Hand-over after Tuesday's visit to the household retail chain.

They want a robot vacuum cleaner with laser navigation for family homes with pets, hard floors, low rugs and stairs. They would take 50,000 a year. Their shelf price leaves us about 120 euros for parts and assembly.

What they need:

- It must pass through gaps of 380 mm and under furniture with 135 mm clear. Soft bristles may reach further.
- One hand carries it, so 4 kg at most.
- It holds at least 0.5 L of dirt, taken as 0.2 kg.
- It cleans hard floor for three hours on one charge, at 22 W on average.
- It drives at 0.3 m/s and gets over 15 mm thresholds.
- Suction is 3,000 Pa with the inlet shut.
- On quiet power it stays below 60 dB(A) at 1 m.
- It maps rooms up to 7 m long, in the dark too.
- It never drives off a stair, and it notices furniture at a push of less than 5 N from the front or the side.
- The owner empties it, changes the filter and clears hair from the main brush without tools.

It must work with the dock that they already sell. The robot drives in nose first, toward infrared beams. Two sprung contacts, 88 mm apart across the robot, press up from below and give 20 V at up to 1.2 A. They need at least 1.5 N each to charge reliably.

The environment is indoor: dust, long hair, grit and the odd damp patch. It will be sold in Europe, so household appliance safety to EN 60335-2-2 applies.

They have no view on how it is built or who supplies what. They complained at length about their present machine, which gets stuck in corners and loses grip on rugs.

**Design reasoning**

Getting stuck in corners settles the plan. A body with a flat front reaches corners better, but it needs room to swing when it turns. A round one with its drive wheels on the cross axis turns inside its own outline. I take 345 mm across, and let a side brush at the front left sweep 7.5 mm past the flank.

The mapping sensor has to look over the body. A triangulation head needs its laser and receiver well apart, and I want a neck of only 38 mm with a 34.6 mm bore. A time-of-flight head 31 mm across fits it and reaches 8 m. Its beam leaves at 105 mm, and the cap ends at 119.

**What sits ahead of the axle, and what behind**

The battery is 14.4 V × 5.2 Ah = 75 Wh, or 3.4 hours at 22 W. It weighs 400 g and lies 79 mm ahead of the axle, under the main board. The fan, 165 g, sits 133 mm behind, and the bin lies between fan and axle. I estimate the centre of mass a few millimetres ahead of the axle. At 5 mm and 3.3 kg, 32 N × 5 = 160 N·mm hold the nose down. A full bin 65 mm behind the axle takes back 2 N × 65 = 130. That needs the centre of mass over 4 mm ahead, still to be worked out. A drawer at the tail would be simpler to pull, but at 130 mm its dirt would take 260 and the robot would sit on its tail. So the bin lifts out upward, under a hinged lid.

Hard starts still rock the robot back, and so do the dock's contacts. A small roller under the tail, 0.5 mm clear of a level floor, catches it after 0.5/138 rad, or 0.2°. Without it the contacts would tip the robot at little more than 1 N between them.

**Keeping the tyres on the floor**

Each wheel hangs on a swing arm that drops 29 mm, and the arm is also the gear case. A fixed wheel would lose the floor as soon as the nose stood on a threshold. A tension spring, 62 mm long when free and 91.5 fitted, pulls with 0.41 N/mm × 29.5 = 12.1 N. It acts 48.3 mm from the pivot, and the tyre 63 mm, so the tyre gets 12.1 × 48.3/63 = 9.3 N.

The nose is one 30° ramp from the bumper's edge, 15.5 mm up, to the bottom cover. Lifting it about the tail roller takes (32 × 143 − 18.6 × 138)/300, about 7 N. At a friction of 0.3 that asks for a push of some 7 N, or 0.12 N·m at each wheel of 33 mm radius. The drive is rated at 0.15 N·m, with a peak of 0.55. Two tyres pressed on with 9 N each need a grip of 0.4, hence soft TPE with lugs. The caster asks for more: with the cover on the threshold, its roller of 12 mm radius has 7.2 mm left to climb, at 2.3 × 7.7 = 18 N, or a grip of almost 1.

At 0.3 m/s the wheel turns at 87 rpm. Three gear stages of 58.6:1 put the motor at 5,100 rpm, inside its 6,000. At peak torque the last mesh carries 0.55/0.018 = 31 N on teeth of module 0.8 and 5 mm width: about 25 MPa with a form factor of 0.3, which moulded gears bear for short spells. Half of a 4 kg robot, 20 N, overhangs the inner bush by 10.5 mm, with 11 mm between bushes. That bush takes 39 N, or 39/(6 × 4) = 1.6 MPa.

The cost aim decides the motors. Brushless wheel drives would last longer, but each needs a three-phase driver. I use brushed motors for wheels, main brush and side brush, and keep brushless ones for fan and lidar, which are bought complete.

**The brush follows the floor by itself**

A roller fixed in the chassis would miss hollows, and take weight off the tyres on a rug. Mine hangs in a frame pivoted 51 mm behind it, and moves 2 mm down and 6 up, with its motor and gearbox aboard. At 6.7:1 the 12 W motor gives 0.012 N·m × 6.7 = 0.08 N·m before losses, against the 0.07 needed at 1,200 rpm. An eighth lost uses that up, so the gears' losses and the motor's heat must be worked out. Its gear case is glass-filled nylon, because this is the hottest motor; the other cases are ABS. The side brush needs 0.03 N·m at 200 rpm. Its 1.5 W motor gives 0.06 through 20.5:1.

A silicone bellows joins the moving frame to the bin. Air then passes a pleated filter, the fan and a foam-lined duct to vents at the rear left. The 56 mm impeller runs at 65 m/s at its rim at 22,000 rpm. Density times speed squared is about 5,000 Pa, so 3,000 Pa asks for a pressure coefficient of 0.6. The fan stands on rubber grommets to keep its hum out of the floor.

The bumper covers the front half and floats on four bosses. It slides back 3 mm, or swings when hit from the side, and two switches tell left from right.

**Fifty thousand a year**

At this volume nearly every shaped piece is injection moulded. That asks for 0.7° of draft, even walls (2.8 mm in the shells, 1.8 in the gear cases), rounded inner corners, and 3.5° where steel shuts on steel. Wheel housings, arms and arm covers are handed. Wheels, gears, axles and bushes are common to both sides, and one brass pinion serves three motors. Acetal gears run on nylon ones. Axles are cold-headed, gaskets and blades die-cut.

Wheel modules, brush module and side gearbox are built aside. The chassis takes them from above, then the boards. The deck's leads have loops, so that they plug in while it is held 80 mm up; cables to the arms and the brush frame hang in slack bights. Shell and bumper follow, then battery and bottom cover from below. The bin, the lid, the front panel and the turret's cover come last. For cleaning, the brush guard unlatches by two squeezed springs, and the roller slides 7 mm off its square and drops out.

**Against the brief**

The changes for the turret and the caster aren't in the model that follows yet, and hold up its release.

- Width and height: met, at 345 and 119 mm for 380 and 135.
- Mass: 3.3 kg is an estimate; to be tested.
- Dirt: met, at about 0.6 L for 0.5; 0.2 kg is carried in the balance above.
- Running time: met with a new battery, at 3.4 hours for 3 on 22 W. Full suction shortens it.
- Speed: met, 0.3 m/s at 87 rpm.
- Thresholds: the bumper clears 15 mm by only 0.5; the climb is to be tested. To climb from a standstill, the caster needs a larger roller or runners ahead of it.
- Suction: not shown. The fan's 3,000 Pa with its mouth shut leave nothing for leakage through the ducts; this must be measured, and the fan's rating raised to suit.
- Noise: to be tested.
- Rooms: met, with 8 m of range for 7, by its own light.
- Stairs: four downward sensors, to be tested. None sits behind the axle, so the robot may only back up over floor that it has just crossed. Set in the dock by hand, it would have to back out over floor it hasn't crossed. So after a lift, which the wheels' drop switches report, or after being switched off or running flat, the controller keeps it in the dock. The speaker then asks the owner to set it on open floor, where it starts forward.
- Contact: I expect under 3 N on the bumper; to be tested. The turret misses the 5 N, as shown below. A push on the side behind the axle is not felt. Only a second bumper would cure that: does the chain accept it in a robot that turns inside its own outline?
- Care without tools: met for bin, filter and main brush. The side brush has one screw.
- Dock: the pads are 88 mm apart. I expect 2 N on each; to be tested. At 1 A, 17 of the dock's 24 W, a full charge takes over five hours. Three receivers look for its beams; to be tested.
- Safety: to be tested. A 5 A fuse and a rocker switch cut every drive.
- Dust, hair, grit and damp: to be tested.
- Cost: not costed; the parts list must be priced against the 120 euros. Brushed motors, arms that double as gear cases and shared gears serve it.

One weakness I can't accept: the turret has no contact switch. A rail whose underside is 108 to 119 mm up passes over the beam, and only the stalled wheels will notice it. At rated torque these already push with 2 × 0.15/0.033 = 9 N, against the 5 N allowed, so the turret's cover must float and work a switch. That costs one more lead and a neck wider than 38 mm, because the cover now clears the spinning head by only 0.5 mm. How far the cover floats, and where its switch sits, still have to be worked out.

design.py (build123d, millimetres) builds the pieces and their assembly, and ends with product, the parts list, where each made piece names the folder of its shop programs. Its other words: bodies: what moves as one, the first standing still; joins: how the copies of a body hold; joints: a tree, each at 0 in the pose drawn; stops: copies that meet at the end of a range; couples: gears, screws, belts and cables; followers: pushed along until they touch; rolls: how it runs on the floor; springs: their two ends; cables: drawn only; order: each copy with the way it comes from, and how far; show: about six seconds of the product at work; along: threaded on before the wire is fixed; bends: pressed aside as the other moves; limbs: a latch, tab or flap that bends as part of its piece; yearly: how many are made in a year; spec: the ratings, loads, sizes and flows of such a product; drives: what moves each axis; tools: tool points with their payload. Part 1 of 5:

FILE: design.py
"""Robot vacuum cleaner with laser navigation. x is forward, y left, z up; the origin is on the floor under the centre."""

import functools
import math

from build123d import *


# ---------------------------------------------------------------- moulding and fastening
WALL, THIN, RIB = 2.8, 1.8, 1.4  # shells and wells; gear cases and ducts; ribs
DRAFT, TAPER = 0.7, 0.6  # degrees, on walls and on core pins
SHUT_OFF = 3.5  # degrees, where the halves of a mould shut on each other
COVE, THIN_COVE, RIB_COVE = WALL / 2, THIN / 2, RIB / 2  # radii of inside corners
BOSS, PILOT, PASS = 6, 2.3, 3.2  # for 2.9 screws
SMALL_BOSS, SMALL_PILOT, SMALL_PASS = 4.6, 1.75, 2.5  # for 2.2 screws
PLAY, BOND, GRIP = 0.25, 0.1, 0.06  # on diameter: running, bonded and pressed seats
PCB = 1.6

# ---------------------------------------------------------------- skin
BODY_R, SKIRT_Z, LEAN = 172.5, 11.5, 5
CROWN_R, CROWN_X, CROWN_Z = 1450, -70, 90  # the top is an arc that falls toward the nose
PANEL_R, PANEL, PANEL_EDGE, PANEL_LIP = 155.5, 2.4, 3.9, 2
PANEL_SEAM = 0.8
RIM_R, RIM_DROP, RIM_SLOPE, RIM_EDGE = 159.5, 1, 18, 1.5
BUMPER_TRAVEL, BUMPER_FLOAT = 3, 1.8  # backward, and sideways at its ends
SHELL_END, BUMPER_END, SEAM_LAP = -BUMPER_TRAVEL / 2, BUMPER_TRAVEL / 2, 5  # the side seam closes to stop the bumper, and has a lap behind it
LAP_INSET = (WALL + BUMPER_FLOAT, WALL + BUMPER_FLOAT + 1.4)
STEP_X, STEP_Z, STEP_BEVEL, STEP_ARC = (108, 116), 15.5, (1.4, 3.5), 47
WINDOW_Y, WINDOW_TOP_Y, WINDOW_Z, WINDOW_CORNER = 58, 55.5, (20, 55), 10
WINDOW_SINK, WINDOW_LAP, WINDOW_FLANGE = 0.5, 3, 1.3
SLOT, SLOT_Z = (74, 4), 47.5
VENT_Y, VENT_Z, VENT_H = (52, 85), (21, 26, 31, 36, 41), 3.2  # exhaust, rear left
TURRET_X, NECK_R, NECK_BORE = 17, 19, 17.3
NECK_Z, COLLAR_Z, RING_Z, CAP_Z = 95, 102.5, 107.5, 119
RING_R, CAP_R, SPIGOT = 18.5, 23, 2.5
FINGER_W, FINGER_CATCH, FINGER_BARB = 10, 84, 0.55  # the collar snaps into the neck: width, level of the ledge, reach beyond the bore
LOBE_X, LOBE_R, LOBE_TOP_R, LOBE_FOOT_Z, LOBE_Z = -15, 19.3, 17, 88.8, 97.5
DISH_X, DISH_R, DISH_Z, KEY_R = -16.5, 14.3, 96, 11
TURRET_GAP = 0.5
SCOOP_ANGLE, SCOOP_W = 150, 28  # lets a finger under the lid, rear left
KEY_FLOAT = 0.4  # over the key's flange, so that the turret never holds the switch down

# ---------------------------------------------------------------- deck, lid and panel fixings
DECK_Z, DECK_DROP, DECK_T = 78, 6.5, 3  # level at the rear, following the crown in front
DECK_R, DECK_UNDER = 161, DECK_Z - DECK_T
TROUGH_X, TROUGH_Z, TROUGH_SKIN = (-16, -7.5, 2), 71.1, 1.5  # the lid's front edge dips into it
LEDGE_R, LEDGE_END = 145.5, -18  # the rear shell's ledge on the deck
REAR_POST_R, REAR_POST_ANGLES = 150.5, (112, 138, -112, -138)
HINGE_X, HINGE_Z, HINGE_Y, LID_OPEN = -13, 84, 78, 90
HINGE_W, HINGE_R, HINGE_PIN, HINGE_LUG = 10, 2, (2, 16), 2.8
HINGE_FOOT_X, HINGE_SCREW_X, HINGE_SCREW_Y = -27, -22.5, 4.5
LID_NOTCH, LID_RELIEF_Z = 1.5, 88.2  # room round the lobe, so that the lid can swing
MAGNET, MAGNET_AT, MAGNET_Z = (6, 3), (-139, 0), 83
HOOKS, HOOK, HOOK_L, HOOK_BARB = ((22, 70), (22, -70), (118, 58), (118, -58)), (1.2, 8), 10.2, 0.7
PANEL_PEGS, PANEL_PEG = ((14, 44), (14, -44), (20, 130), (20, -130), (104, 98), (104, -98), (140, 0)), 3
TOP_RIBS, TOP_RIB_START, DECK_RIBS, DECK_RIB_START = (56, 84, 112), 34, (70, 98, 124, 150), 62
LIDAR_EAR_R, LIDAR_EAR_ANGLES = 25, (0, 75, -75)

# ---------------------------------------------------------------- bumper fixings
STRIP_Z, STRIP_T, STRIP_R = 16.9, 3, 165.8
PILLAR_R, PILLAR_ANGLES = 167, (30, 57, 82, -30, -57, -82)
STRIP_FLAT = 0.6  # off its nose, so that its gate's vestige stays clear of the bumper
STRIP_SLOTS = (0.5, 1, 1.5)  # how much longer than wide the strip's holes are, from the nose back: they take up unequal shrinkage
WALL_EYE = (38, 28)  # x and z of the wall sensor's opening, on the left
GUIDES, GUIDE_D, GUIDE_PLAY, TONGUE_Y = ((143, 60), (13, 156.5)), 6, 0.6, (53, 79)  # bosses that the strip floats on, each side
GUIDE_WASHER, GUIDE_RESTS = 12, (5.5, 21)  # over the strip; ribs under its ends
PUSHER_X, PUSHER_Y, SEAT_X, RETURN_Z, RETURN_SPRING = 128.3, (66, 76), 2.5, 23.5, (6, 0.4, 18)  # outside, wire, fitted length
RETURN_PEG = (2, 2.5)  # radius and length, in each end of a spring
BUMP_SWITCH, BUMP_SWITCH_Z = (116.6, 58), 20  # at rest the strip presses its lever a little; 1.3 more trips it
SWITCH_BODY, SWITCH_HOLES = (-2.9, 7.3, 19.8, 6.4), 9.5  # subminiature microswitch: back, front, length, thickness
LEVER_AT, LEVER_L, LEVER_FREE = (8.4, -8), 21, 10  # the switch trips halfway through the lever's degrees

# ---------------------------------------------------------------- chassis and bottom cover
FLOOR_Z, FLOOR_TOP, FLOOR_R, FLOOR_REAR_R = 11.5, 14.5, 164.8, 169.2
COVER_Z, COVER_T, COVER_R, COVER_FLAT_R, COVER_SEAT_Z = 7.2, 2.3, 156.6, 150.2, 9.7
RAMP, RAMP_ARC, RAMP_FOOT, RAMP_TOP = 30, 50, (157.4, 10.8), 16  # the nose is one ramp from the bumper's edge to the cover: slope, degrees each side, r and z of its foot
FLOOR_BEVEL_R, FLOOR_SINK = 162, 0.7  # the floor's edge at the sides; seats for the screws under the cover
TAIL_AT, TAIL_R, TAIL_W, TAIL_CHEEK_Z = (-138, 5.5), 5, 9.6, 3  # x and z of the tail roller, just clear of a level floor
RUNNER_X, RUNNER_Y, RUNNER_Z = (53.5, 80), 25, 3  # they lead a threshold under the brush guard
COVER_RIBS = (-120, -95, -70, -45, 104)
COVER_SCREWS = ((105.5, 42), (105.5, -42), (55, 99.5), (55, -99.5), (-76, 127), (-76, -127), (-140, -49), (-15, 0))
FRONT_WALL_R, FRONT_WALL_Z, FRONT_WALL_ENDS = (157.8, 161), 38, (100, -122)
REAR_WALL_R, REAR_WALLS = (158.3, 161.6), ((101, 146), (198, 259))  # from and to an angle
FLOOR_RIBS = ((-35, 40, -21, 40), (-35, 82, -21, 82), (-38, 96, 10, 96), (100, 20, 112, 20))  # each side
RIGHT_RIBS = ((100, -73, 122, -73), (100, -88, 132, -88), (99, -93, 109, -115), (-96, -88, -133, -88), (-137, -74, -141, -76))
WEBS, FLOOR_RIB_Z, WEB_Z = ((-68, 117, -68, 144.8), (-92, 113, -104.3, 121), (-52, 114, -55.7, 136), (-41, 103, 20, 103)), 20.5, 44  # each side
POST_D, LOW_BOSS_Z = 10, 21.5
BATTERY, BATTERY_AT, WELL_X, WELL_Y, WELL_Z = (38, 135, 38), (79.25, -14.5), (60, 98.5), (-92, 54), 49.5  # 4S2P pack of 18650 cells
BATTERY_PAD, BATTERY_PAD_Y, BATTERY_LEAD, BATTERY_SOCKET = (30, 24, 3), (25, -54), (86, 40), (11, 5, 7)
BOARD_X, BOARD_Y, BOARD_Z = (58, 124), (-78, 62), 57.5
# Sockets along the main board's edges, by the way that they face
SOCKETS = {
    (-1, 0): {"right wheel": -52, "right drop": -39, "brush motor": -27, "lidar": 0, "key": 23, "bin": 31.5, "left drop": 39, "left wheel": 52},
    (0, -1): {"speaker": 64, "fan": 74, "switch": 85, "battery": 97, "right side cliff": 112},
    (0, 1): {"side motor": 77, "wall": 90, "left side cliff": 106},
    (1, 0): {"right bumper": -48, "right cliff": -39, "right pad": -30, "eye": -6, "left pad": 30, "left cliff": 39, "left bumper": 48},
}
BOARD_SCREWS, BOARD_POSTS = ((72, -64), (72, 48), (90, -8)), ((108, 28), (108, -28))
EYE_BOARD_X, EYE_BOARD_Y, EYE_BOARD_Z, EYE_SCREWS = (139, 157), 28, 43, ((144, 14), (144, -14))  # behind the window
RECEIVER_Y, EMITTER_Y = 22, 9  # each side, with a third receiver in the middle
HOOD_X, HOOD_R, HOOD_Y, HOOD_H, HOOD_SKIN, HOOD_FINS = 146.5, 160.8, 27.5, 10, 1.2, (5, 12.7)  # the hood that keeps their light apart
HOOD_OPENING = SLOT_Z + SLOT[1] / 2 + 1 - EYE_BOARD_Z - PCB
KEY_BOARD_X, KEY_BOARD_Y, KEY_BOARD_Z, KEY_SCREW_Y, KEY_PLUG = (-28, -8), 11, 81, 7.5, (-24.5, 0)
KEY_SWITCH, KEY_TRAVEL = (6, 3.6, 5), 0.3  # tactile switch: width, body, overall
CLIFF_AT, CLIFF_CUP, CLIFF_Z, CLIFF_EAR = ((145.5, 36.5, 14), (79, 126.5, 180)), (12, 22), (11.6, 21), -10.5  # x, y and angle, each side
CLIFF_SKIN = 1.3
WALL_SENSOR, WALL_SENSOR_Y, WALL_SENSOR_Z, WALL_SENSOR_EAR = (16, 7, 12), 155, 22, (50, 153)
PAD_AT, PAD, PAD_T, PAD_LEG = (126, 44), 14, 0.4, (5, 7)  # charging pads
SPEAKER_AT, SPEAKER = (-124, -68), (28, 5)
ROCKER_AT, ROCKER_HOLE = (-112, -66), (19.2, 12.9)
REED_AT, BIN_MAGNET_AT = (-30, 50), (-31.5, 44)  # the magnet lies over one end of the reed
LIDAR_R, LIDAR_BASE, LIDAR_HEAD_R, LIDAR_HEAD_Z = 19.5, 13, 15.5, (93, 112)

# ---------------------------------------------------------------- gearboxes; heights count from the motor's face
CASE_RIM, CASE_TOP = 12.7, 14.5
PLANE_1, PLANE_2, GEAR_ENDS = (2.3, 7.3), (7.9, 11.9), (2.1, 12.4)  # the two rows of teeth
HUB_ENDS, STUB_L = (2.3, 12.2), 2.5  # a compound gear runs between thrust pads on case and cover; an output gear's stub
FIRST_WHEEL = (PLANE_1[0] + 0.5, PLANE_1[1] - 0.7)  # narrower than the motor's pinion
GEAR_PIN_L, ARM_PIN_START = 16, -1
PIN_PLAY, PIN_SLOT = 0.02, 0.3  # in a cover's seats: across, and along the slot of a second pin
WEB = 2  # between a gear's hub and its rim
BUSH, BUSH_BOSS, SMALL_BUSH = (6, 9, 4), 12.4, (3, 5, 3)  # sintered bushes ISO 2795
SHIFT, BACKLASH = 0.3, 0.12  # in modules, for each gear
RUN, PINION_GAP = 0.15, 0.03  # on diameter: moulded faces that run on steel or bronze; retaining compound in a pinion
FIRST_STAGE, SECOND_STAGE, LAST_STAGE = (0.5, 12, 45), (0.6, 12, 50), (0.8, 12, 45)  # module, pinion, wheel
SIDE_FIRST, SIDE_STAGE = (*FIRST_STAGE[:2], 51), (0.5, 12, 58)
BRUSH_FIRST, BRUSH_LAST = (0.7, 12, 45), (0.8, 18, 32)
FIRST_PIN, SECOND_PIN = 2, 3
MOTOR_PLUG = (8.5, 5)  # from a motor's axis, and beyond its can
WHEEL_MOTOR = dict(can=24.4, length=30.8, shaft=2, nose=6.4, holes=17, thread=3, pitch=0.5)  # size 370
BRUSH_MOTOR = dict(can=27.7, length=37.8, shaft=2.3, nose=10, holes=16, thread=2.5, pitch=0.45)  # size 385
SIDE_MOTOR = dict(can=32, length=19.5, shaft=2, nose=6.2, holes=14, thread=2, pitch=0.4)  # size 500

# ---------------------------------------------------------------- wheel modules; places are x and z
WHEEL_R, WHEEL_W, WHEEL_Y, RIM_OUT, TREAD, LUGS = 33, 18, 118, 28, 2, 22
AXLE, ARM_PIVOT, ARM_MOTOR, ARM_Y, ARM_DROP = (0, WHEEL_R), (63, 21), (46.5, 46), 128.5, 26
ARM_SCREWS, PIVOT_PIN, SLEEVE = ((-19.5, 46), (27, 54), (53, 22.5)), (4, 45), 8.4
AXLE_END, AXLE_SEAT, WHEEL_SEAT = -17, 6.1, 5
HORN_W, HORN_T, PEG_AT, PEG_D, PEG_COLLAR = 6, 4, (66, 69.5), 3.5, 5
HOUSING_X, HOUSING_Y, HOUSING_Z, HOUSING_WALL = (-37, 72), (104.4, 148), 62, 2
HOUSING_SCREWS, HOUSING_POST = ((74.2, 108), (-39.2, 138), (-39.2, 110)), (52, 116)
MOTOR_NOTCH, DROP_SWITCH, CABLE_PEGS = (23.5, 59.5, 59), (32.2, 118), ((-23.5, 113.6), (-34.6, 108.3))
SPRING_Y, SPRING_POST, ARM_SPRING = 136, (-21, 65.3), (6, 0.8)
SPRING_POST_D, POST_FLAT, POST_LIP, POST_LIP_Z = 4, 1.6, (3.1, 2.2), (1.8, 3.3)  # from its axis to its flat; reach and width of its lip, and its levels over the spring
LOOP_SET = (0.3, 0.5)  # how far the centres of the spring's loops are drawn off the axes of post and peg

# ---------------------------------------------------------------- caster
CASTER_X, CASTER_TRAIL, CASTER_R, CASTER_W, CASTER_PIN = 130, 7, 12, 17.6, (3, 26)
ROLLER_FLOAT = 0.5  # each side of the caster's and the tail's roller: room for the vestige of the gate
FORK_R, FORK_Z, FORK_HUB_Z = 22, (8.6, 27.3), (24.6, 32.4)
FORK_THROAT, FORK_FINGER, FORK_SLIT = 2.6, 1.4, (1.3, 18)  # the axle snaps in between two fingers in each cheek; width and top of their slits
CASTER_WELL_Z, STEM, STEM_BOSS_Z = 34.5, 4, 44

# ---------------------------------------------------------------- main brush; places are x and z
ROLLER_AT, ROLLER_R, ROLLER_Y = (24, 20), 20, (-73.7, 78.5)  # the blades' V reaches 0.4 further and wipes the floor
ROLLER_SLIDE = 7  # with the guard off, the roller slides so far off its square and drops out
TUBE_R, RIDGE, RIDGE_W, CHEVRON, BLADE = 10, (9.9, 12.5), 4.8, 3.5, (72, 1.5)
SQUARE, BAR_Y, BAR_W, BAR_NOTCH = 4.2, 26, 4, 14.8
CHAMBER_R, FRAME_Y, FRAME_Z = 21.3, (-76, 89.8), 4.5
FRAME_PIVOT, FRAME_ARM_Y, TRUNNION, KEEPER_Y = (-27, 30), 60, 5, 70
FRAME_DROP, FRAME_LIFT = 2.5, 7  # degrees: the floor carries the frame, and the roller follows it 2.2 down and 6 up
BRUSH_LINE, BRUSH_EARS, BRUSH_SCREWS = 135, ((37, 43), (-2.5, 11)), ((30, 35.8), (8.2, 14), (-15.5, 59.5))
MOUTH_W, GUARD_T, LATCH_Y = 29, 2, (-43, 75.5)
GUARD_HOOK_W, GUARD_HOOK_Z, GUARD_SWING = 12, 7, 22  # square hooks in front, about which the guard swings off
LATCH_W, LATCH_T, LATCH_GAP, LATCH_TOP, LATCH_Z, LATCH_BARB = 20, 1.2, (1.3, 2.9), 22, 8.6, (3, 0.8)  # U-springs behind, which two fingers squeeze
SKID_Y, SKID_W, SKID_TOE, SKID_HORN = (-62, 44), 3, (22, 0.6), (30.4, 6.6)  # the guard rides on them; ahead of the roller's axis, and height
LIP_FOOT, LIP_T, LIP_LEAN = 6, 1, 2  # rubber scraper behind the roller
DUCT, DUCT_Z, DUCT_END = (54, 18), 33, -24
BRUSH_OPENING, CAP_OPENING, FINGER_ROOM_X = (-12, 53, -93, 91), (13, 37, 85, 101.6), -19
LIFT_STOP_X = (13, 23)
CAP_W, ARM_WEB, TAB_Y = 13, 2.6, (-20, 30)  # the roller's end cap; the frame's arms and tabs
BEAD_R, BEAD_L, BEAD_W, JOURNAL_SLIT = 3.16, 1.8, 3.6, 2  # the journal's end snaps through the cap's bush

# ---------------------------------------------------------------- side brush, on the left; places are x and y
SIDE_AT, SIDE_MOTOR_AT, SIDE_Z = (99.5, 105), (78, 80.5), 31.7
SIDE_SCREWS, SIDE_EARS = ((114.4, 94.6), (81.3, 105), (71.3, 73)), ((61, 91), (122, 88))
SIDE_HEX, SIDE_HEX_Z, SIDE_HUB_R, SIDE_HUB_Z = 5, (7, 11.5), 8, 3.3
SIDE_ARM, SIDE_SWEEP, SIDE_PARKED, SIDE_TUFTS = 24, 75, 115, (0, 180)  # the tufts reach 7.5 beyond the flank

# ---------------------------------------------------------------- bin, filter, fan and ducts
BIN_X, BIN_Y, BIN_CORNER, BIN_R, BIN_Z = (-38, -93), 115, (-56, 96), 10, 81  # 0.6 L
BAY_GAP, BAY_WALL = 0.8, 2
BIN_GATE, GATE_RELIEF = (sum(BIN_X) / 2, 0), (10, 1)  # the vestige of the bin's gate stands in a recess of the chassis: across and deep
FLAP, FLAP_Z, FLAP_ROOT, FLAP_OPEN = (58, 28, 0.5), 22, 6, 70  # shuts the inlet when the fan stops; its lower edge; the strip that is bonded
OUTLET, OUTLET_Z, GASKET_W, FAN_GASKET_W, GASKET_T, SQUEEZE = (90, 16), 57, 3, 5, 3, 0.8
FILTER, FILTER_Z, FILTER_WALL, FILTER_LAYERS, PLEATS = (110, 48, 15.8), 49.5, 2, (0.3, 2, 12), 42  # mesh, foam, pleats of 0.037 m2
WEDGE_W, WEDGE_T, FILTER_TAB = 3, (1.8, 3.8), (14, 9.3)  # flanges that wedge the filter on its gasket, at its foot and its top; its pull
BIN_HINGE, BIN_HINGE_Y, BIN_LID_OPEN = (-34.6, 78.5), 70, 100  # x and z
BIN_LATCH_W, BIN_LATCH_T, BIN_LATCH_Z, BIN_BARB, THUMB_X, BIN_LATCH_OPEN = 22, 1.3, 70.8, (10, 0.75), -101, 5  # one loop at the rear, on a barb
GRIP_X, GRIP_Y, GRIP_Z, GRIP_BAR = (-69.5, -43.5), 27, 66, (12, 3)  # the well in the lid, and the bar across it that finger and thumb hook under
BIN_LID_Z, BIN_LID_LAP, BIN_SEAL_T, BIN_LEAD, BAY_RIB_Y = 83.1, 0.8, 3, 2, 42  # the lid squeezes its seal by 30 per cent
FAN_AT, SCROLL_AT, SCROLL_R, FAN_Z, IMPELLER_R, INLET_R = (-133, 0), (-131.5, -2.5), 34.5, (23.5, 43.5), 28, 16
FAN_EARS, SPOUT_X, SPOUT_Y, GROMMET = ((-151, 38), (-151, -38), (-104, -33)), (-121, -97), 40, (9, 6, 2)
SPACER = (4.2, 3.1, 6)  # the fan's screws clamp these, and leave the grommets free
INTAKE_SCREWS = ((-121, 31), (-121, -31))
EXHAUST_PLAN, EXHAUST_R, EXHAUST_Z = ((-97, 40.1), (-97, 66), (-150, 93), (-170, 52), (-124, 40.1)), 167.9, 46
EXHAUST_SCREWS, LINING = ((-112, 76), (-138, 41.5)), 4


# ================================================================ sketches and features
SIDE, FRONT = Plane.XZ, Plane.YZ  # sketches in x and z, extruded toward -y; in y and z, toward +x
FAR = 200


def tan(degrees):
    return math.tan(math.radians(degrees))


def tight(d):
    """The moulded seat that grips a pin or bush without straining by more than a hundredth."""
    return d - min(GRIP, d / 100)


def polar(r, degrees, centre=(0, 0)):
    return centre[0] + r * math.cos(math.radians(degrees)), centre[1] + r * math.sin(math.radians(degrees))


def heading(a, b):
    return math.degrees(math.atan2(b[1] - a[1], b[0] - a[0]))


def both_sides(*points):
    return [(x, side * y) for x, y in points for side in (1, -1)]


def crown(x):
    return CROWN_Z - CROWN_R + math.sqrt(CROWN_R**2 - (x - CROWN_X) ** 2)


def hook_catch(x):
    return crown(x) - PANEL - HOOK_L


def wall_r(z, inset=0):
    return BODY_R - inset - (z - SKIRT_Z) * tan(LEAN)


def deck_top(x):
    return min(DECK_Z, crown(x) - DECK_DROP)


def slab(x0, x1, y0, y1, r=0):
    with BuildSketch() as sketch:
        with Locations(((x0 + x1) / 2, (y0 + y1) / 2)):
            RectangleRounded(abs(x1 - x0), abs(y1 - y0), r) if r else Rectangle(abs(x1 - x0), abs(y1 - y0))
    return sketch.sketch


def slabs(points, length, width, r=0):
    return [slab(x - length / 2, x + length / 2, y - width / 2, y + width / 2, r) for x, y in points]


def outline(points, r=0, grow=0):
    with BuildSketch() as sketch:
        with BuildLine():
            Polyline(*points, close=True)
        make_face()
        if grow:
            offset(amount=grow, kind=Kind.INTERSECTION)
        if r:
            fillet(sketch.vertices(), r + grow)
    return sketch.sketch


def discs(points, d):
    with BuildSketch() as sketch:
        with Locations(*points):
            Circle(d / 2)
    return sketch.sketch


def disc(r, at=(0, 0)):
    return discs([at], 2 * r)


def belt(circles, grow=0):
    """The outline that a belt takes round circles (centre, radius), given anticlockwise."""
    circles = [(c, r + grow) for c, r in circles]
    pairs = list(zip(circles, circles[1:] + circles[:1]))
    normals = [heading(a, b) - math.degrees(math.acos((ra - rb) / math.dist(a, b))) for (a, ra), (b, rb) in pairs]
    with BuildSketch() as sketch:
        with BuildLine():
            for ((a, ra), (b, rb)), arrive, leave in zip(pairs, normals[-1:] + normals, normals):
                ThreePointArc(polar(ra, arrive, a), polar(ra, arrive + (leave - arrive) % 360 / 2, a), polar(ra, leave, a))
                Line(polar(ra, leave, a), polar(rb, leave, b))
        make_face()
    return sketch.sketch


def merged(*sketches, less=(), within=None):
    with BuildSketch() as sketch:
        for one in sketches:
            add(one)
        for one in less:
            add(one, mode=Mode.SUBTRACT)
        if within:
            add(within, mode=Mode.INTERSECT)
    return sketch.sketch


def pad(sketches, start, end, draft=DRAFT, on=Plane.XY, mode=Mode.ADD):
    """Extrudes from start to end along the plane's normal, narrowing by the draft; walls up to 3 high go without."""
    sketches = sketches if isinstance(sketches, list) else [sketches]
    faces = [on.offset(start) * face for sketch in sketches for face in sketch.faces()]
    taper = draft if abs(end - start) > 3 or draft > DRAFT else 0
    return extrude(faces, amount=abs(end - start), dir=on.z_dir * math.copysign(1, end - start), taper=taper, mode=mode)


def pocket(sketches, mouth, floor, draft=DRAFT, on=Plane.XY):
    pad(sketches, mouth, floor, draft, on, Mode.SUBTRACT)


def edges_at(part, z):
    return [edge for edge in part.edges() if all(abs((edge @ t).Z - z) < 0.01 for t in (0, 0.5, 1))]


def coved_pocket(sketch, mouth, floor, r):
    """A pocket with its corners and the edges of its floor rounded."""
    corner = r + 0.1 + abs(floor - mouth) * tan(DRAFT)
    with BuildPart() as room:
        pad([Face(face.outer_wire().offset_2d(-corner).offset_2d(corner), face.inner_wires()) for face in sketch.faces()], mouth, floor)
        fillet(edges_at(room, floor), r)
    add(room.part, mode=Mode.SUBTRACT)


def standing(sketches, foot, end, r, edge=0):
    """Walls on a floor or under a roof, with their feet rounded by r, and the edges of their far end by edge."""
    way = math.copysign(1, end - foot)
    with BuildPart() as part:
        pad(sketches, foot, end)
        if edge:
            fillet(edges_at(part, end), edge)
        pad(disc(FAR), foot, foot - way)
        fillet(sorted(edges_at(part, foot), key=lambda root: root.length)[:-1], r)
        split(bisect_by=Plane.XY.offset(foot), keep=Keep.TOP if way > 0 else Keep.BOTTOM)
    add(part.part)


def flared(start, end, top, foot):
    """Outline of a step in a mould's parting: from start to end at its top, and wider at its foot."""
    flare = (top - foot) * tan(SHUT_OFF)
    return outline([(start - flare, foot), (end + flare, foot), (end, top), (start, top)])


def finger(back, front, places, half, top, foot):
    """The room of tapered fingers of steel that mould the underside of a peg or lip: from its wall at x = back, at each y of places."""
    reach = math.copysign(top - foot, front - back)
    with BuildPart() as part:
        pad(outline([(back - reach * tan(DRAFT), foot), (front + reach * tan(SHUT_OFF), foot), (front, top), (back, top)]), -FAR, FAR, 0, SIDE)
        pad([flared(y - half, y + half, top, foot) for y in places], -FAR, FAR, 0, FRONT, Mode.INTERSECT)
    return part.part


def holes(points, d, mouth, floor, on=Plane.XY):
    pocket(discs(points, d), mouth, floor, 0, on)


def pilots(points, d, mouth, floor, on=Plane.XY):
    """Cored holes for thread-forming screws, d across at a third of a screw's depth."""
    pocket(discs(points, d + 0.1), mouth, floor, TAPER, on)


def seats(points, d, mouth, floor, lead=0.8):
    """Straight seats with a lead-in."""
    pocket(discs(points, d + 2 * lead * tan(20)), mouth, mouth + math.copysign(lead, floor - mouth), 20)
    holes(points, d, mouth, floor)


def spun(profile, at=(0, 0), arc=360, start=0, mode=Mode.ADD):
    """Revolves a profile of (radius, z) about a vertical axis."""
    face = Pos(*at) * Rot(Z=start) * (SIDE * outline(profile))
    return revolve(face, Axis((*at, 0), (0, 0, 1)), arc, mode=mode)


@functools.cache
def under_crown(drop):
    """All that lies below the top's arc, lowered by drop."""
    with BuildPart() as part:
        with BuildSketch(SIDE):
            with BuildLine():
                arc = ThreePointArc(*[(x, crown(x) - drop) for x in (-FAR, 0, FAR)])
                Polyline(arc @ 1, (FAR, 0), (-FAR, 0), arc @ 0)
            make_face()
        extrude(amount=FAR, both=True)
    return part.part


@functools.cache
def over_rim(drop, middle):
    """All that lies above the rim's bevel, lowered by drop, over the half of the body round that angle."""
    rails = []
    for r in (RIM_R - 8, BODY_R + 4):
        points = [polar(r, middle + a) for a in range(-100, 101, 10)]
        rails.append(Edge.make_spline([Vector(x, y, crown(x) - RIM_DROP - drop - (r - RIM_R) * tan(RIM_SLOPE)) for x, y in points]))
    return Solid.extrude(Face.make_surface_from_curves(*rails), (0, 0, 50))


def cone_wall(outer, inner, z0, z1):
    """Profile of a band of the leaning wall, between two depths below its outside."""
    return [(wall_r(z0, inner), z0), (wall_r(z0, outer), z0), (wall_r(z1, outer), z1), (wall_r(z1, inner), z1)]


REAR_POSTS = [polar(REAR_POST_R, a) for a in REAR_POST_ANGLES]
PILLARS = [polar(PILLAR_R, a) for a in PILLAR_ANGLES]
TURRET, LOBE, DISH = (TURRET_X, 0), (LOBE_X, 0), (DISH_X, 0)
LIDAR_EARS = [polar(LIDAR_EAR_R, a, TURRET) for a in LIDAR_EAR_ANGLES]


def slot_shape(at, size, grow=0):
    with BuildSketch() as sketch:
        with Locations(at):
            SlotOverall(size[0] + 2 * grow, size[1] + 2 * grow)
    return sketch.sketch


def hexagon(across_flats):
    return outline([polar(across_flats / math.sqrt(3), 60 * k) for k in range(6)])


def ribs(lines, thick, both=False):
    """Plans of ribs along lines (x, y, x, y), on one side or on both."""
    ends = [((x0, side * y0), (x1, side * y1)) for x0, y0, x1, y1 in lines for side in ((1, -1) if both else (1,))]
    return [Pos(*a) * Rot(Z=heading(a, b)) * slab(0, math.dist(a, b), -thick / 2, thick / 2) for a, b in ends]


def ring(outer, inner, at=(0, 0)):
    return merged(disc(outer, at), less=[disc(inner, at)])


def turn_about(point, centre, degrees):
    return polar(math.dist(point, centre), heading(centre, point) + degrees, centre)


def flipped(points):
    return [(x, -y) for x, y in points]


def other_hand(shape):
    with BuildPart() as part:
        add(shape)
        mirror(about=Plane.XZ, mode=Mode.REPLACE)
    return part.part


# ================================================================ gear trains
def centres(stage):
    module, pinion, wheel = stage
    return module * (pinion + wheel) / 2


def ratio(stage):
    return stage[2] / stage[1]


def tip_r(stage, wheel=True):
    module, pinion, teeth = stage
    return module * (teeth / 2 + 1 - SHIFT if wheel else pinion / 2 + 1 + SHIFT)


def root_r(stage):
    return tip_r(stage) - 2.25 * stage[0]


def teeth(stage, wheel=True):
    """Involute teeth of 20 degrees, the first on +x; pinions are shifted out, wheels in."""
    module, count, shift = stage[0], stage[2 if wheel else 1], -SHIFT if wheel else SHIFT
    base, tip = module * count / 2 * math.cos(math.radians(20)), tip_r(stage, wheel)
    root = tip - 2.25 * module
    involute = lambda r: math.degrees(math.tan(a := math.acos(min(base / r, 1))) - a)
    half = lambda r: math.degrees((math.pi / 2 + 2 * shift * tan(20) - BACKLASH) / count) + involute(module * count / 2) - involute(r)
    start = max(base, root + 0.1 * module)
    radii = (start, 0.55 * start + 0.45 * tip, tip)
    edges = []
    for k in range(count):
        angle, after = 360 * k / count, 360 * (k + 1) / count
        rising, falling = ([polar(r, angle + side * half(r)) for r in radii] for side in (-1, 1))
        foot, next_foot = polar(root, angle + half(start) + 15 / count), polar(root, after - half(start) - 15 / count)
        edges += [Edge.make_three_point_arc(*rising), Edge.make_line(rising[2], falling[2]), Edge.make_three_point_arc(*falling[::-1])]
        edges += [Edge.make_line(falling[0], foot), Edge.make_line(foot, next_foot), Edge.make_line(next_foot, polar(start, after - half(start)))]
    return Sketch([Face(Wire(edges))])


def meeting(a, ra, b, rb, side):
    """The place that lies ra from a and rb from b."""
    d = math.dist(a, b)
    return polar(ra, heading(a, b) + side * math.degrees(math.acos(min((ra**2 + d**2 - rb**2) / (2 * ra * d), 1))), a)


def train(places, stages):
    """(place, angle) of each shaft from the output to the motor, turned so that the teeth mesh."""
    angles = [0]
    for wheel_at, pinion_at, (_, pinion, wheel) in zip(places, places[1:], stages):
        line = heading(wheel_at, pinion_at)
        angles.append(line + 180 - (0.5 - (line - angles[-1]) * wheel / 360 % 1) * 360 / pinion)
    return list(zip(places, angles))


def motor_holes(motor, at, toward):
    return [polar(motor["holes"] / 2, heading(at, toward) + a, at) for a in (90, -90)]


SECOND_AT = polar(centres(LAST_STAGE), -5, AXLE)
FIRST_AT = meeting(SECOND_AT, centres(SECOND_STAGE), ARM_MOTOR, centres(FIRST_STAGE), -1)
WHEEL_TRAIN = train([AXLE, SECOND_AT, FIRST_AT, ARM_MOTOR], [LAST_STAGE, SECOND_STAGE, FIRST_STAGE])
IDLER_AT = polar(centres(BRUSH_LAST), BRUSH_LINE, ROLLER_AT)
BRUSH_MOTOR_AT = polar(centres(BRUSH_FIRST), BRUSH_LINE, IDLER_AT)
BRUSH_TRAIN = train([ROLLER_AT, IDLER_AT, BRUSH_MOTOR_AT], [BRUSH_LAST, BRUSH_FIRST])
SIDE_IDLER_AT = meeting(SIDE_AT, centres(SIDE_STAGE), SIDE_MOTOR_AT, centres(SIDE_FIRST), 1)
SIDE_TRAIN = train([SIDE_AT, SIDE_IDLER_AT, SIDE_MOTOR_AT], [SIDE_STAGE, SIDE_FIRST])

GEAR_ROOM = THIN + 0.8  # from the tips of the teeth to the outside of a case
LUG = SMALL_BOSS / 2 + 0.9  # round a case's screw
ARM_HULL = [(AXLE, tip_r(LAST_STAGE) + GEAR_ROOM), (SECOND_AT, tip_r(SECOND_STAGE) + GEAR_ROOM), (ARM_PIVOT, SLEEVE / 2 + 0.6), (ARM_MOTOR, 13.6), *[(at, LUG) for at in ARM_SCREWS]]
BRUSH_HULL = [(ROLLER_AT, tip_r(BRUSH_LAST) + GEAR_ROOM), (IDLER_AT, tip_r(BRUSH_FIRST) + GEAR_ROOM), (BRUSH_MOTOR_AT, 13.4), *[(at, LUG) for at in BRUSH_SCREWS]]
SIDE_HULL = [(SIDE_AT, tip_r(SIDE_STAGE) + GEAR_ROOM), (SIDE_IDLER_AT, tip_r(SIDE_FIRST) + GEAR_ROOM), (SIDE_MOTOR_AT, 11.4), *[(at, LUG) for at in SIDE_SCREWS]]

ALL_GUIDES = both_sides(*GUIDES)
CLIFFS = [Pos(x, side * y) * Rot(Z=side * a) for side in (1, -1) for x, y, a in CLIFF_AT]
CLIFF_SCREWS = [polar(CLIFF_EAR, side * a, (x, side * y)) for side in (1, -1) for x, y, a in CLIFF_AT]
FLOOR_SCREWS = both_sides(*HOUSING_SCREWS) + list(EXHAUST_SCREWS)
KEEPERS = both_sides((FRAME_PIVOT[0], KEEPER_Y))
KEEPER_Z = FRAME_PIVOT[1] + TRUNNION / 2 + 0.15
HINGE_SCREWS = [(HINGE_SCREW_X, y + dy) for y in (HINGE_Y, -HINGE_Y) for dy in (HINGE_SCREW_Y, -HINGE_SCREW_Y)]
KEY_SCREWS = both_sides((DISH_X, KEY_SCREW_Y))
CASTER = (CASTER_X, 0)
ROLLER_MID = sum(ROLLER_Y) / 2
RETURN_SEAT_X = SEAT_X - RETURN_SPRING[2]
BIN_WALL_X = lambda z, side: BIN_X[side] + (1 if side else -1) * (BIN_Z - z) * tan(DRAFT)  # outside of the front (0) or rear (1) wall
INTAKE_X = BIN_WALL_X(OUTLET_Z, 1) - GASKET_T + SQUEEZE
FILTER_X = BIN_WALL_X(FILTER_Z, 1) + THIN + GASKET_T - SQUEEZE
RAMP_R = lambda z: RAMP_FOOT[0] + (z - RAMP_FOOT[1]) / tan(RAMP)


def switch_holes(at):
    return [(at[0], at[1] + side * SWITCH_HOLES / 2) for side in (1, -1)]


def bin_corners():
    half = [(BIN_X[0], BIN_CORNER[1]), (BIN_CORNER[0], BIN_Y), (BIN_X[1], BIN_Y)]
    return half + flipped(half)[::-1]


def bin_plan(grow=0):
    return outline(bin_corners(), BIN_R, grow)


def wheel_openings():
    (x0, _), (y0, y1) = HOUSING_X, HOUSING_Y
    x0, y0, y1 = x0 + HOUSING_WALL, y0 + HOUSING_WALL, y1 - HOUSING_WALL
    points = [(x0, y0), (-x0, y0), (-x0, ARM_Y - 1), (ARM_PIVOT[0], ARM_Y - 1), (ARM_PIVOT[0], y1), (x0, y1)]
    return [outline(points, 1), outline(flipped(points)[::-1], 1)]


def grille():
    return [SPEAKER_AT] + [polar(r, 360 * k / n, SPEAKER_AT) for r, n in ((5, 6), (10, 12)) for k in range(n)]


# ================================================================ skin
def half_drum(middle):
    """A solid half of the side wall, with the bevelled rim and its rounded edge."""
    with BuildPart() as part:
        spun([(RIM_R, SKIRT_Z), (BODY_R, SKIRT_Z), (wall_r(CROWN_Z + 5), CROWN_Z + 5), (RIM_R, CROWN_Z + 5)], arc=184, start=middle - 92)
        add(over_rim(0, middle), mode=Mode.SUBTRACT)
        long_edges = [e for e in part.edges() if e.length > FAR and e.center().Z > WINDOW_Z[1]]
        fillet(max(long_edges, key=lambda e: e.length), RIM_EDGE)
    return part.part


def drum_room(middle, inside):
    """The room behind the wall and under the rim; inside is its profile toward the centre."""
    with BuildPart() as part:
        spun([(wall_r(0, WALL), 0), (wall_r(CROWN_Z, WALL), CROWN_Z), *inside], arc=188, start=middle - 94)
        add(over_rim(WALL - 0.3, middle), mode=Mode.SUBTRACT)
    return part.part


def seam_side(x, far):
    """Side view of all that lies beyond a seam, which passes x at the top and leans by the draft."""
    lean = lambda z: x + (crown(0) - z) * tan(DRAFT)
    return outline([(lean(0), 0), (far, 0), (far, CAP_Z), (lean(CAP_Z), CAP_Z)])


def scoop(grow=0):
    return Rot(Z=SCOOP_ANGLE) * slab(RIM_R - 3, FAR, -SCOOP_W / 2 - grow, SCOOP_W / 2 + grow)


def make_rear_shell():
    step_r = RIM_R + 1.8
    with BuildPart() as part:
        add(half_drum(180))
        add(drum_room(180, [(step_r + 0.2, CROWN_Z), (step_r, DECK_Z), (RIM_R - 2, DECK_Z), (RIM_R - 2, 0)]), mode=Mode.SUBTRACT)
        # Ledge that forms the groove's floor and is screwed down with the deck
        pad(merged(disc(RIM_R + 1), less=[disc(LEDGE_R)], within=slab(-FAR, LEDGE_END, -FAR, FAR)), DECK_Z, DECK_Z + 2)
        spun([(RIM_R - 1, DECK_Z + 2), (RIM_R, DECK_Z + 2), (RIM_R + 0.2, CROWN_Z), (RIM_R - 1, CROWN_Z)], mode=Mode.SUBTRACT)
        holes(REAR_POSTS, PASS, DECK_Z, DECK_Z + 2)
        pocket(seam_side(SHELL_END, FAR), -FAR, FAR, 0, SIDE)
        # The lap behind the side seam leaves the bumper's ends room to float
        with BuildPart():
            spun(cone_wall(*LAP_INSET, SKIRT_Z, DECK_Z), arc=200, start=80)
            pocket([seam_side(SHELL_END + SEAM_LAP, FAR), seam_side(SHELL_END - 1, -FAR)], -FAR, FAR, 0, SIDE)
        with BuildPart():
            spun([*cone_wall(1.5, LAP_INSET[1], SKIRT_Z, DECK_Z)[:2], (wall_r(85, 1.5), 85), (RIM_R + 1, 85), (RIM_R + 1, DECK_Z), (wall_r(DECK_Z, LAP_INSET[1]), DECK_Z)], arc=200, start=80)
            pocket([seam_side(SHELL_END, FAR), outline([(SHELL_END - 3, 0), (SHELL_END - 5, CAP_Z), (-FAR, CAP_Z), (-FAR, 0)])], -FAR, FAR, 0, SIDE)
        # Scoop for a finger, with a floor and cheeks
        with BuildPart():
            spun([(RIM_R + 0.5, DECK_Z), (wall_r(DECK_Z, 1.5), DECK_Z), (wall_r(CROWN_Z, 1.5), CROWN_Z), (RIM_R + 0.5, CROWN_Z)], arc=20, start=SCOOP_ANGLE - 10)
            pad(scoop(THIN), CROWN_Z, DECK_Z, mode=Mode.INTERSECT)
            add(over_rim(1.2, 180), mode=Mode.SUBTRACT)
        pocket(scoop(), CROWN_Z, DECK_Z + 2)
        # Exhaust vents
        pocket([slab(*VENT_Y, z - VENT_H / 2, z + VENT_H / 2, 1) for z in VENT_Z], -BODY_R, -135, DRAFT, FRONT)
    return part.part


def window_outline(grow=0):
    with BuildSketch() as sketch:
        add(outline([(-WINDOW_Y, WINDOW_Z[0]), (WINDOW_Y, WINDOW_Z[0]), (WINDOW_TOP_Y, WINDOW_Z[1]), (-WINDOW_TOP_Y, WINDOW_Z[1])], grow=grow))
        fillet(sketch.vertices().group_by(Axis.Y)[-1], WINDOW_CORNER + grow)
    return sketch.sketch


def nose_step():
    """What the step and its bevel take off the bumper's lower edge."""
    inset, height = STEP_BEVEL
    top = STEP_Z + height
    with BuildPart() as part:
        spun([(wall_r(STEP_Z, inset), STEP_Z), (FAR + 40, STEP_Z), (FAR + 40, top), (wall_r(top), top)], arc=2 * STEP_ARC, start=-STEP_ARC)
        pad(outline([(STEP_X[0], 0), (FAR + 40, 0), (FAR + 40, STEP_Z), (STEP_X[1], STEP_Z), (STEP_X[0], SKIRT_Z)]), -FAR - 40, FAR + 40, 0, SIDE)
    return part.part


def make_bumper():
    foot = STRIP_Z + STRIP_T
    with BuildPart() as part:
        add(half_drum(0))
        add(drum_room(0, [(RIM_R - 2, CROWN_Z), (RIM_R - 2, 0)]), mode=Mode.SUBTRACT)
        # Pillars for the strip's screws run out into the leaning wall
        for angle in PILLAR_ANGLES:
            root, tip = PILLAR_R - 2, wall_r(foot, WALL - 0.6)
            top = crown(polar(root, angle)[0]) - 4
            rows = ((foot, 0, tip), (top, (top - foot) * tan(0.6), wall_r(top, 1)))
            loft([Rot(Z=angle) * Pos(Z=z) * slab(root - grow, out, -2.1 - grow, 2.1 + grow) for z, grow, out in rows])
        pilots(PILLARS, SMALL_PILOT, foot, foot + 10)
        pocket(seam_side(BUMPER_END, -FAR), -FAR, FAR, 0, SIDE)
        add(nose_step(), mode=Mode.SUBTRACT)
        pocket(window_outline(0.3), BODY_R + 1, 150, DRAFT, FRONT)
        # Opening for the wall sensor
        pocket(slabs([WALL_EYE], 16, 8, 3), -BODY_R, -158, DRAFT, SIDE)
    return part.part


def make_window():
    low, high = WINDOW_Z[0] - 5, WINDOW_Z[1] + 5
    with BuildPart() as flange:
        spun(cone_wall(WALL + 0.05, WALL + WINDOW_FLANGE, low, high), arc=60, start=-30)
        pad(merged(window_outline(WINDOW_LAP), within=slab(-FAR, FAR, WINDOW_Z[0] + 0.6, FAR)), 140, BODY_R, 0, FRONT, Mode.INTERSECT)
    with BuildPart() as part:
        spun(cone_wall(WINDOW_SINK, WALL + 0.5, low, high), arc=60, start=-30)
        pad(window_outline(-0.15), 140, BODY_R, 0, FRONT, Mode.INTERSECT)
        add(flange.part)  # bonded behind the bumper
        with BuildSketch() as slot:
            with Locations((0, SLOT_Z)):
                SlotOverall(*SLOT)
        pocket(slot.sketch, BODY_R, 155, DRAFT, FRONT)
    return part.part


def top_disc():
    """The crowned top with its lip, before it is parted into lid and front panel."""
    with BuildPart() as room:
        pad(disc(PANEL_R - PANEL_LIP), 60, CROWN_Z, 0)
        add(under_crown(PANEL), mode=Mode.INTERSECT)
    with BuildPart() as part:
        pad(disc(PANEL_R), 60, CROWN_Z + 5, 0)
        add(under_crown(0), mode=Mode.INTERSECT)
        fillet([e for e in part.edges() if e.length > FAR and e.center().Z > 65], 1)
        add(under_crown(PANEL_EDGE), mode=Mode.SUBTRACT)
        add(room.part, mode=Mode.SUBTRACT)
    return part.part


def top_ribs(side):
    """Rings and spokes under the front (1) or rear (-1) half of the top"""
    inner, outer = TOP_RIBS[0], TOP_RIBS[-1]
    spokes = [(*polar(inner, a), *polar(outer, a)) for a in (15, 45, 135, 165)]
    plan = merged(*[ring(r + RIB / 2, r - RIB / 2) for r in TOP_RIBS], *ribs(spokes, RIB, both=True), within=slab(side * TOP_RIB_START, side * FAR, -FAR, FAR))
    with BuildPart() as part:
        pad(plan, 60, CROWN_Z, 0)
        add(under_crown(PANEL - 0.5), mode=Mode.INTERSECT)
        add(under_crown(PANEL + 2), mode=Mode.SUBTRACT)
    return part.part


def make_front_panel():
    thick, wide = HOOK
    with BuildPart() as part:
        add(top_disc())
        pocket([slab(-FAR, PANEL_SEAM / 2, -FAR, FAR), disc(NECK_R + TURRET_GAP, TURRET), disc(LOBE_R + TURRET_GAP, LOBE)], 60, CAP_Z, 0)
        add(top_ribs(1))
        # Snap hooks, ramped both ways so that the panel can be prised off, and locating pegs
        for x, y in HOOKS:
            root, catch = crown(x) - PANEL + 0.4, hook_catch(x)
            pad(slab(x, x + thick, y - wide / 2, y + wide / 2), root, catch - 3)
            pad(outline([(x + 0.3, catch + 0.3), (x - HOOK_BARB, catch - HOOK_BARB), (x - HOOK_BARB, catch - 1), (x + 0.3, catch - 3)]), -y - wide / 2 + 0.3, -y + wide / 2 - 0.3, 0, SIDE)
        for x, y in PANEL_PEGS:
            pad(discs([(x, y)], PANEL_PEG), crown(x) - PANEL + 0.4, crown(x) - PANEL - 5)
    return part.part


def make_lid():
    notch = LOBE_R + LID_NOTCH
    lug_r, under = HINGE_R + 0.5, crown(HINGE_X) - PANEL + 0.5
    with BuildPart() as part:
        add(top_disc())
        pocket([slab(-PANEL_SEAM / 2, FAR, -FAR, FAR), disc(notch, LOBE), slab(LOBE_X, 1, -notch, notch)], 60, CAP_Z, 0)
        spun([(0, 86), (notch + 2.8, 86), (notch, LID_RELIEF_Z), (0, LID_RELIEF_Z)], LOBE, 180, 90, Mode.SUBTRACT)  # relief under the notch
        # The lip stops short of the hinge; lugs for the hinge pins
        with BuildPart(mode=Mode.SUBTRACT):
            pad(slab(LEDGE_END, 1, -FAR, FAR), 60, CAP_Z, 0)
            add(under_crown(PANEL), mode=Mode.INTERSECT)
        lug = merged(belt([((HINGE_X, HINGE_Z), lug_r), ((HINGE_X, HINGE_Z + 6), lug_r + 1)]), within=slab(-FAR, FAR, 0, under))
        for y in (HINGE_Y, -HINGE_Y):
            for side in (1, -1):
                inner = y + side * (HINGE_W / 2 + 0.2)
                with BuildPart():
                    pad(lug, inner - side, inner + side * (HINGE_LUG + 1), 0, SIDE)
                    pad(slab(HINGE_X - 8, HINGE_X + 8, -inner, -inner - side * HINGE_LUG), under, DECK_Z, mode=Mode.INTERSECT)
        holes([(HINGE_X, HINGE_Z)], tight(HINGE_PIN[0]), -HINGE_Y - 10, HINGE_Y + 10, SIDE)
        add(top_ribs(-1))
        # Seat of the magnet
        pad(discs([MAGNET_AT], MAGNET[0] + 3), crown(MAGNET_AT[0]) - PANEL + 0.5, MAGNET_Z)
        holes([MAGNET_AT], MAGNET[0] + BOND, MAGNET_Z, MAGNET_Z + MAGNET[1])
    return part.part

def make_turret_base():
    skin, roof = NECK_R - NECK_BORE, DISH_Z - 1.6
    with BuildPart() as lobe_room:
        spun([(0, DECK_Z), (LOBE_R + 0.15 - skin, DECK_Z), (LOBE_R - skin, LOBE_FOOT_Z), (LOBE_TOP_R - 0.8, roof), (0, roof)], LOBE)
        fillet(edges_at(lobe_room, roof), skin / 2)
    with BuildPart() as part:
        spun([(0, DECK_Z), (LOBE_R + 0.15, DECK_Z), (LOBE_R, LOBE_FOOT_Z), (LOBE_TOP_R, LOBE_Z), (0, LOBE_Z)], LOBE)
        fillet(part.edges().group_by(Axis.Z)[-1], 1.2)
        spun([(0, DISH_Z), (KEY_R + 0.8, DISH_Z), (DISH_R, LOBE_Z), (DISH_R, CAP_Z), (0, CAP_Z)], DISH, mode=Mode.SUBTRACT)
        # A foot, flush with the lid, fills the lid's notch
        pad(slab(LOBE_X, -PANEL_SEAM / 2, 0.3 - LOBE_R, LOBE_R - 0.3), DECK_Z, crown(0))
        pad(disc(NECK_R + 0.1, TURRET), DECK_Z, NECK_Z)
        pocket(disc(NECK_R + 0.2, TURRET), LOBE_Z, NECK_Z, 0)
        # Ears under the front panel
        pad([belt([(TURRET, 6), (ear, 3.5)]) for ear in LIDAR_EARS], DECK_Z, DECK_Z + THIN)
        holes(LIDAR_EARS, 2.8, DECK_Z, DECK_Z + THIN)
        add(lobe_room.part, mode=Mode.SUBTRACT)
        coved_pocket(slab(LOBE_X, -PANEL_SEAM / 2 - skin, skin + 0.3 - LOBE_R, LOBE_R - 0.3 - skin), DECK_Z, crown(0) - skin, skin / 2)
        pad(merged(disc(NECK_R + 1.2, TURRET), within=disc(LOBE_TOP_R, LOBE)), NECK_Z - skin, NECK_Z)
        pocket(disc(NECK_BORE + 0.2, TURRET), DECK_Z, NECK_Z - SPIGOT)
        pocket(disc(NECK_BORE, TURRET), NECK_Z - SPIGOT, NECK_Z)
        # Recesses for the barbs of the collar's fingers
        pocket(merged(disc(NECK_BORE + FINGER_BARB + 0.2, TURRET), within=slabs([TURRET], FINGER_W + 0.6, FAR)[0]), DECK_Z, FINGER_CATCH)
        pocket(disc(KEY_R + PLAY, DISH), roof, DISH_Z)
    return part.part


def make_turret_collar():
    r, high, fit, bore = NECK_R - 0.1, COLLAR_Z - NECK_Z, NECK_BORE - PLAY / 4, NECK_BORE - 1.2
    crest, catch = NECK_BORE + FINGER_BARB, FINGER_CATCH - NECK_Z
    with BuildPart() as part:
        spun([(bore, -SPIGOT), (fit - 0.3, -SPIGOT), (fit, 0.3 - SPIGOT), (fit, 0), (r - 0.5, 0), (r, 0.5), (r - 0.1, high), (NECK_BORE, high), (NECK_BORE, high - SPIGOT), (bore + 0.15, high - SPIGOT)])
        # Two fingers hold collar, ring and cap as one cover; a firm pull takes it off, and frees the front panel
        with BuildPart():
            spun([(bore, -SPIGOT), (fit - 0.1, 0.3 - SPIGOT), (fit, 0.3 - SPIGOT), (fit, catch + 0.1), (crest, catch - 0.25), (crest, catch - 0.6), (fit - 0.1, catch - 2.4), (bore + 0.12, catch - 2.4)])
            pad(slabs([(0, 0)], FINGER_W, FAR), 0, catch - 3, mode=Mode.INTERSECT)
    return part.part


def make_optical_ring():
    """Its faces lean alike, so that the beam leaves level."""
    high, fit, bore = RING_Z - COLLAR_Z + 3, NECK_BORE - BOND / 2, NECK_BORE - 1.2
    lean = lambda r, z: (r - z * tan(DRAFT), z)
    with BuildPart() as part:
        spun([lean(bore, 0.2 - SPIGOT), (fit - 0.2, 0.2 - SPIGOT), (fit, 0.5 - SPIGOT), (fit, 0), (RING_R, 0), lean(RING_R, high), lean(bore, high)])
    return part.part


def make_turret_cap():
    high, seat = CAP_Z - RING_Z, RING_R
    with BuildPart() as part:
        pad(disc(CAP_R), 0, high)
        fillet(part.edges().group_by(Axis.Z)[-1], 1.5)
        # Cored between its skirt and the seat for the ring
        spun([(seat + 1, 0), (CAP_R - 1.6, 0), (CAP_R - 1.75, high - 2), (seat + 1.15, high - 2)], mode=Mode.SUBTRACT)
        spun([(0, 0), (seat, 0), (seat, 3), (seat - 0.8, 3), (seat - 0.95, high - 2), (0, high - 2)], mode=Mode.SUBTRACT)
        over_lidar, *channel = sorted(edges_at(part, high - 2), key=lambda edge: edge.length)
        fillet(channel, RIB_COVE)
        fillet(over_lidar, THIN_COVE)
    return part.part


# ================================================================ chassis, cover and deck
def hollow_posts(points, top):
    """Posts cored from below, each ending in a screw boss"""
    shoulder = top - 9
    standing(discs(points, POST_D), FLOOR_TOP, shoulder, THIN_COVE)
    pad(discs(points, BOSS + 0.6), shoulder, top)
    pocket(discs(points, POST_D - 2 * THIN), FLOOR_Z, shoulder - THIN)
    pilots(points, PILOT, top, shoulder - THIN)


def screw_bosses(points, foot, top, small=False, through=None):
    """Bosses with their pilots, cored down to their foot or through to the given level."""
    pad(discs(points, SMALL_BOSS if small else BOSS), foot, top)
    pilots(points, SMALL_PILOT if small else PILOT, top, foot if through is None else through)


def well_plan(grow):
    return slab(WELL_X[0] - grow, WELL_X[1] + grow, WELL_Y[0] - grow, WELL_Y[1] + grow, 1.5 + grow)


def lead_notch():
    return slab(BATTERY_LEAD[0] - 6.5, BATTERY_LEAD[0] + 6.5, WELL_Y[0] - 5, WELL_Y[0] + 7.5, 2)


def peg_fingers(seat_x, way, foot):
    """Under the return springs' pegs."""
    r, long = RETURN_PEG
    return finger(seat_x - way * 0.1, seat_x + way * (long + 0.2), (GUIDES[1][1], -GUIDES[1][1]), r + 0.2, RETURN_Z, foot)


def spring_pegs(seat_x, way, foot):
    """A peg on each return spring's seat, pointing along x or against it"""
    r, long = RETURN_PEG
    add(peg_fingers(seat_x, way, foot), mode=Mode.SUBTRACT)
    pad([disc(r, (y, RETURN_Z)) for y in (GUIDES[1][1], -GUIDES[1][1])], seat_x - way * 0.5, seat_x + way * long, 0, FRONT)


def pad_cups(grow=0):
    """Insides of the cups that carry the charging pads down through the bottom cover."""
    return slabs(both_sides(PAD_AT), PAD - 1 + 2 * grow, PAD + 4 + 2 * grow, 1.5 + grow)


def brush_opening(lap=0):
    """Opening for the brush module, with notches for the roller's cap, the guard's skids, and fingers at its latches."""
    x0, x1, y0, y1 = BRUSH_OPENING
    skids = [slab(x1 - 5, WELL_X[0] - WALL - 0.2, y - SKID_W / 2 - 1, y + SKID_W / 2 + 1, 1) for y in SKID_Y]
    fingers = [slab(FINGER_ROOM_X, x0 + 8, y - LATCH_W / 2, y + LATCH_W / 2, 3) for y in LATCH_Y]
    return merged(slab(x0 + lap, x1, y0, y1, 1.5), slab(*CAP_OPENING, 2), *skids, *fingers)


def bin_opening():
    """The deck's opening for the bin, with notches for the hinges and the latch of its lid."""
    hinges = slabs(both_sides((BIN_HINGE[0], BIN_HINGE_Y)), 11.4, HINGE_PIN[1] + 2, 1)
    return merged(bin_plan(BAY_GAP), *hinges, slab(THUMB_X - BAY_GAP, BIN_X[1] + 3, -BIN_LATCH_W / 2 - BAY_GAP, BIN_LATCH_W / 2 + BAY_GAP, 1))
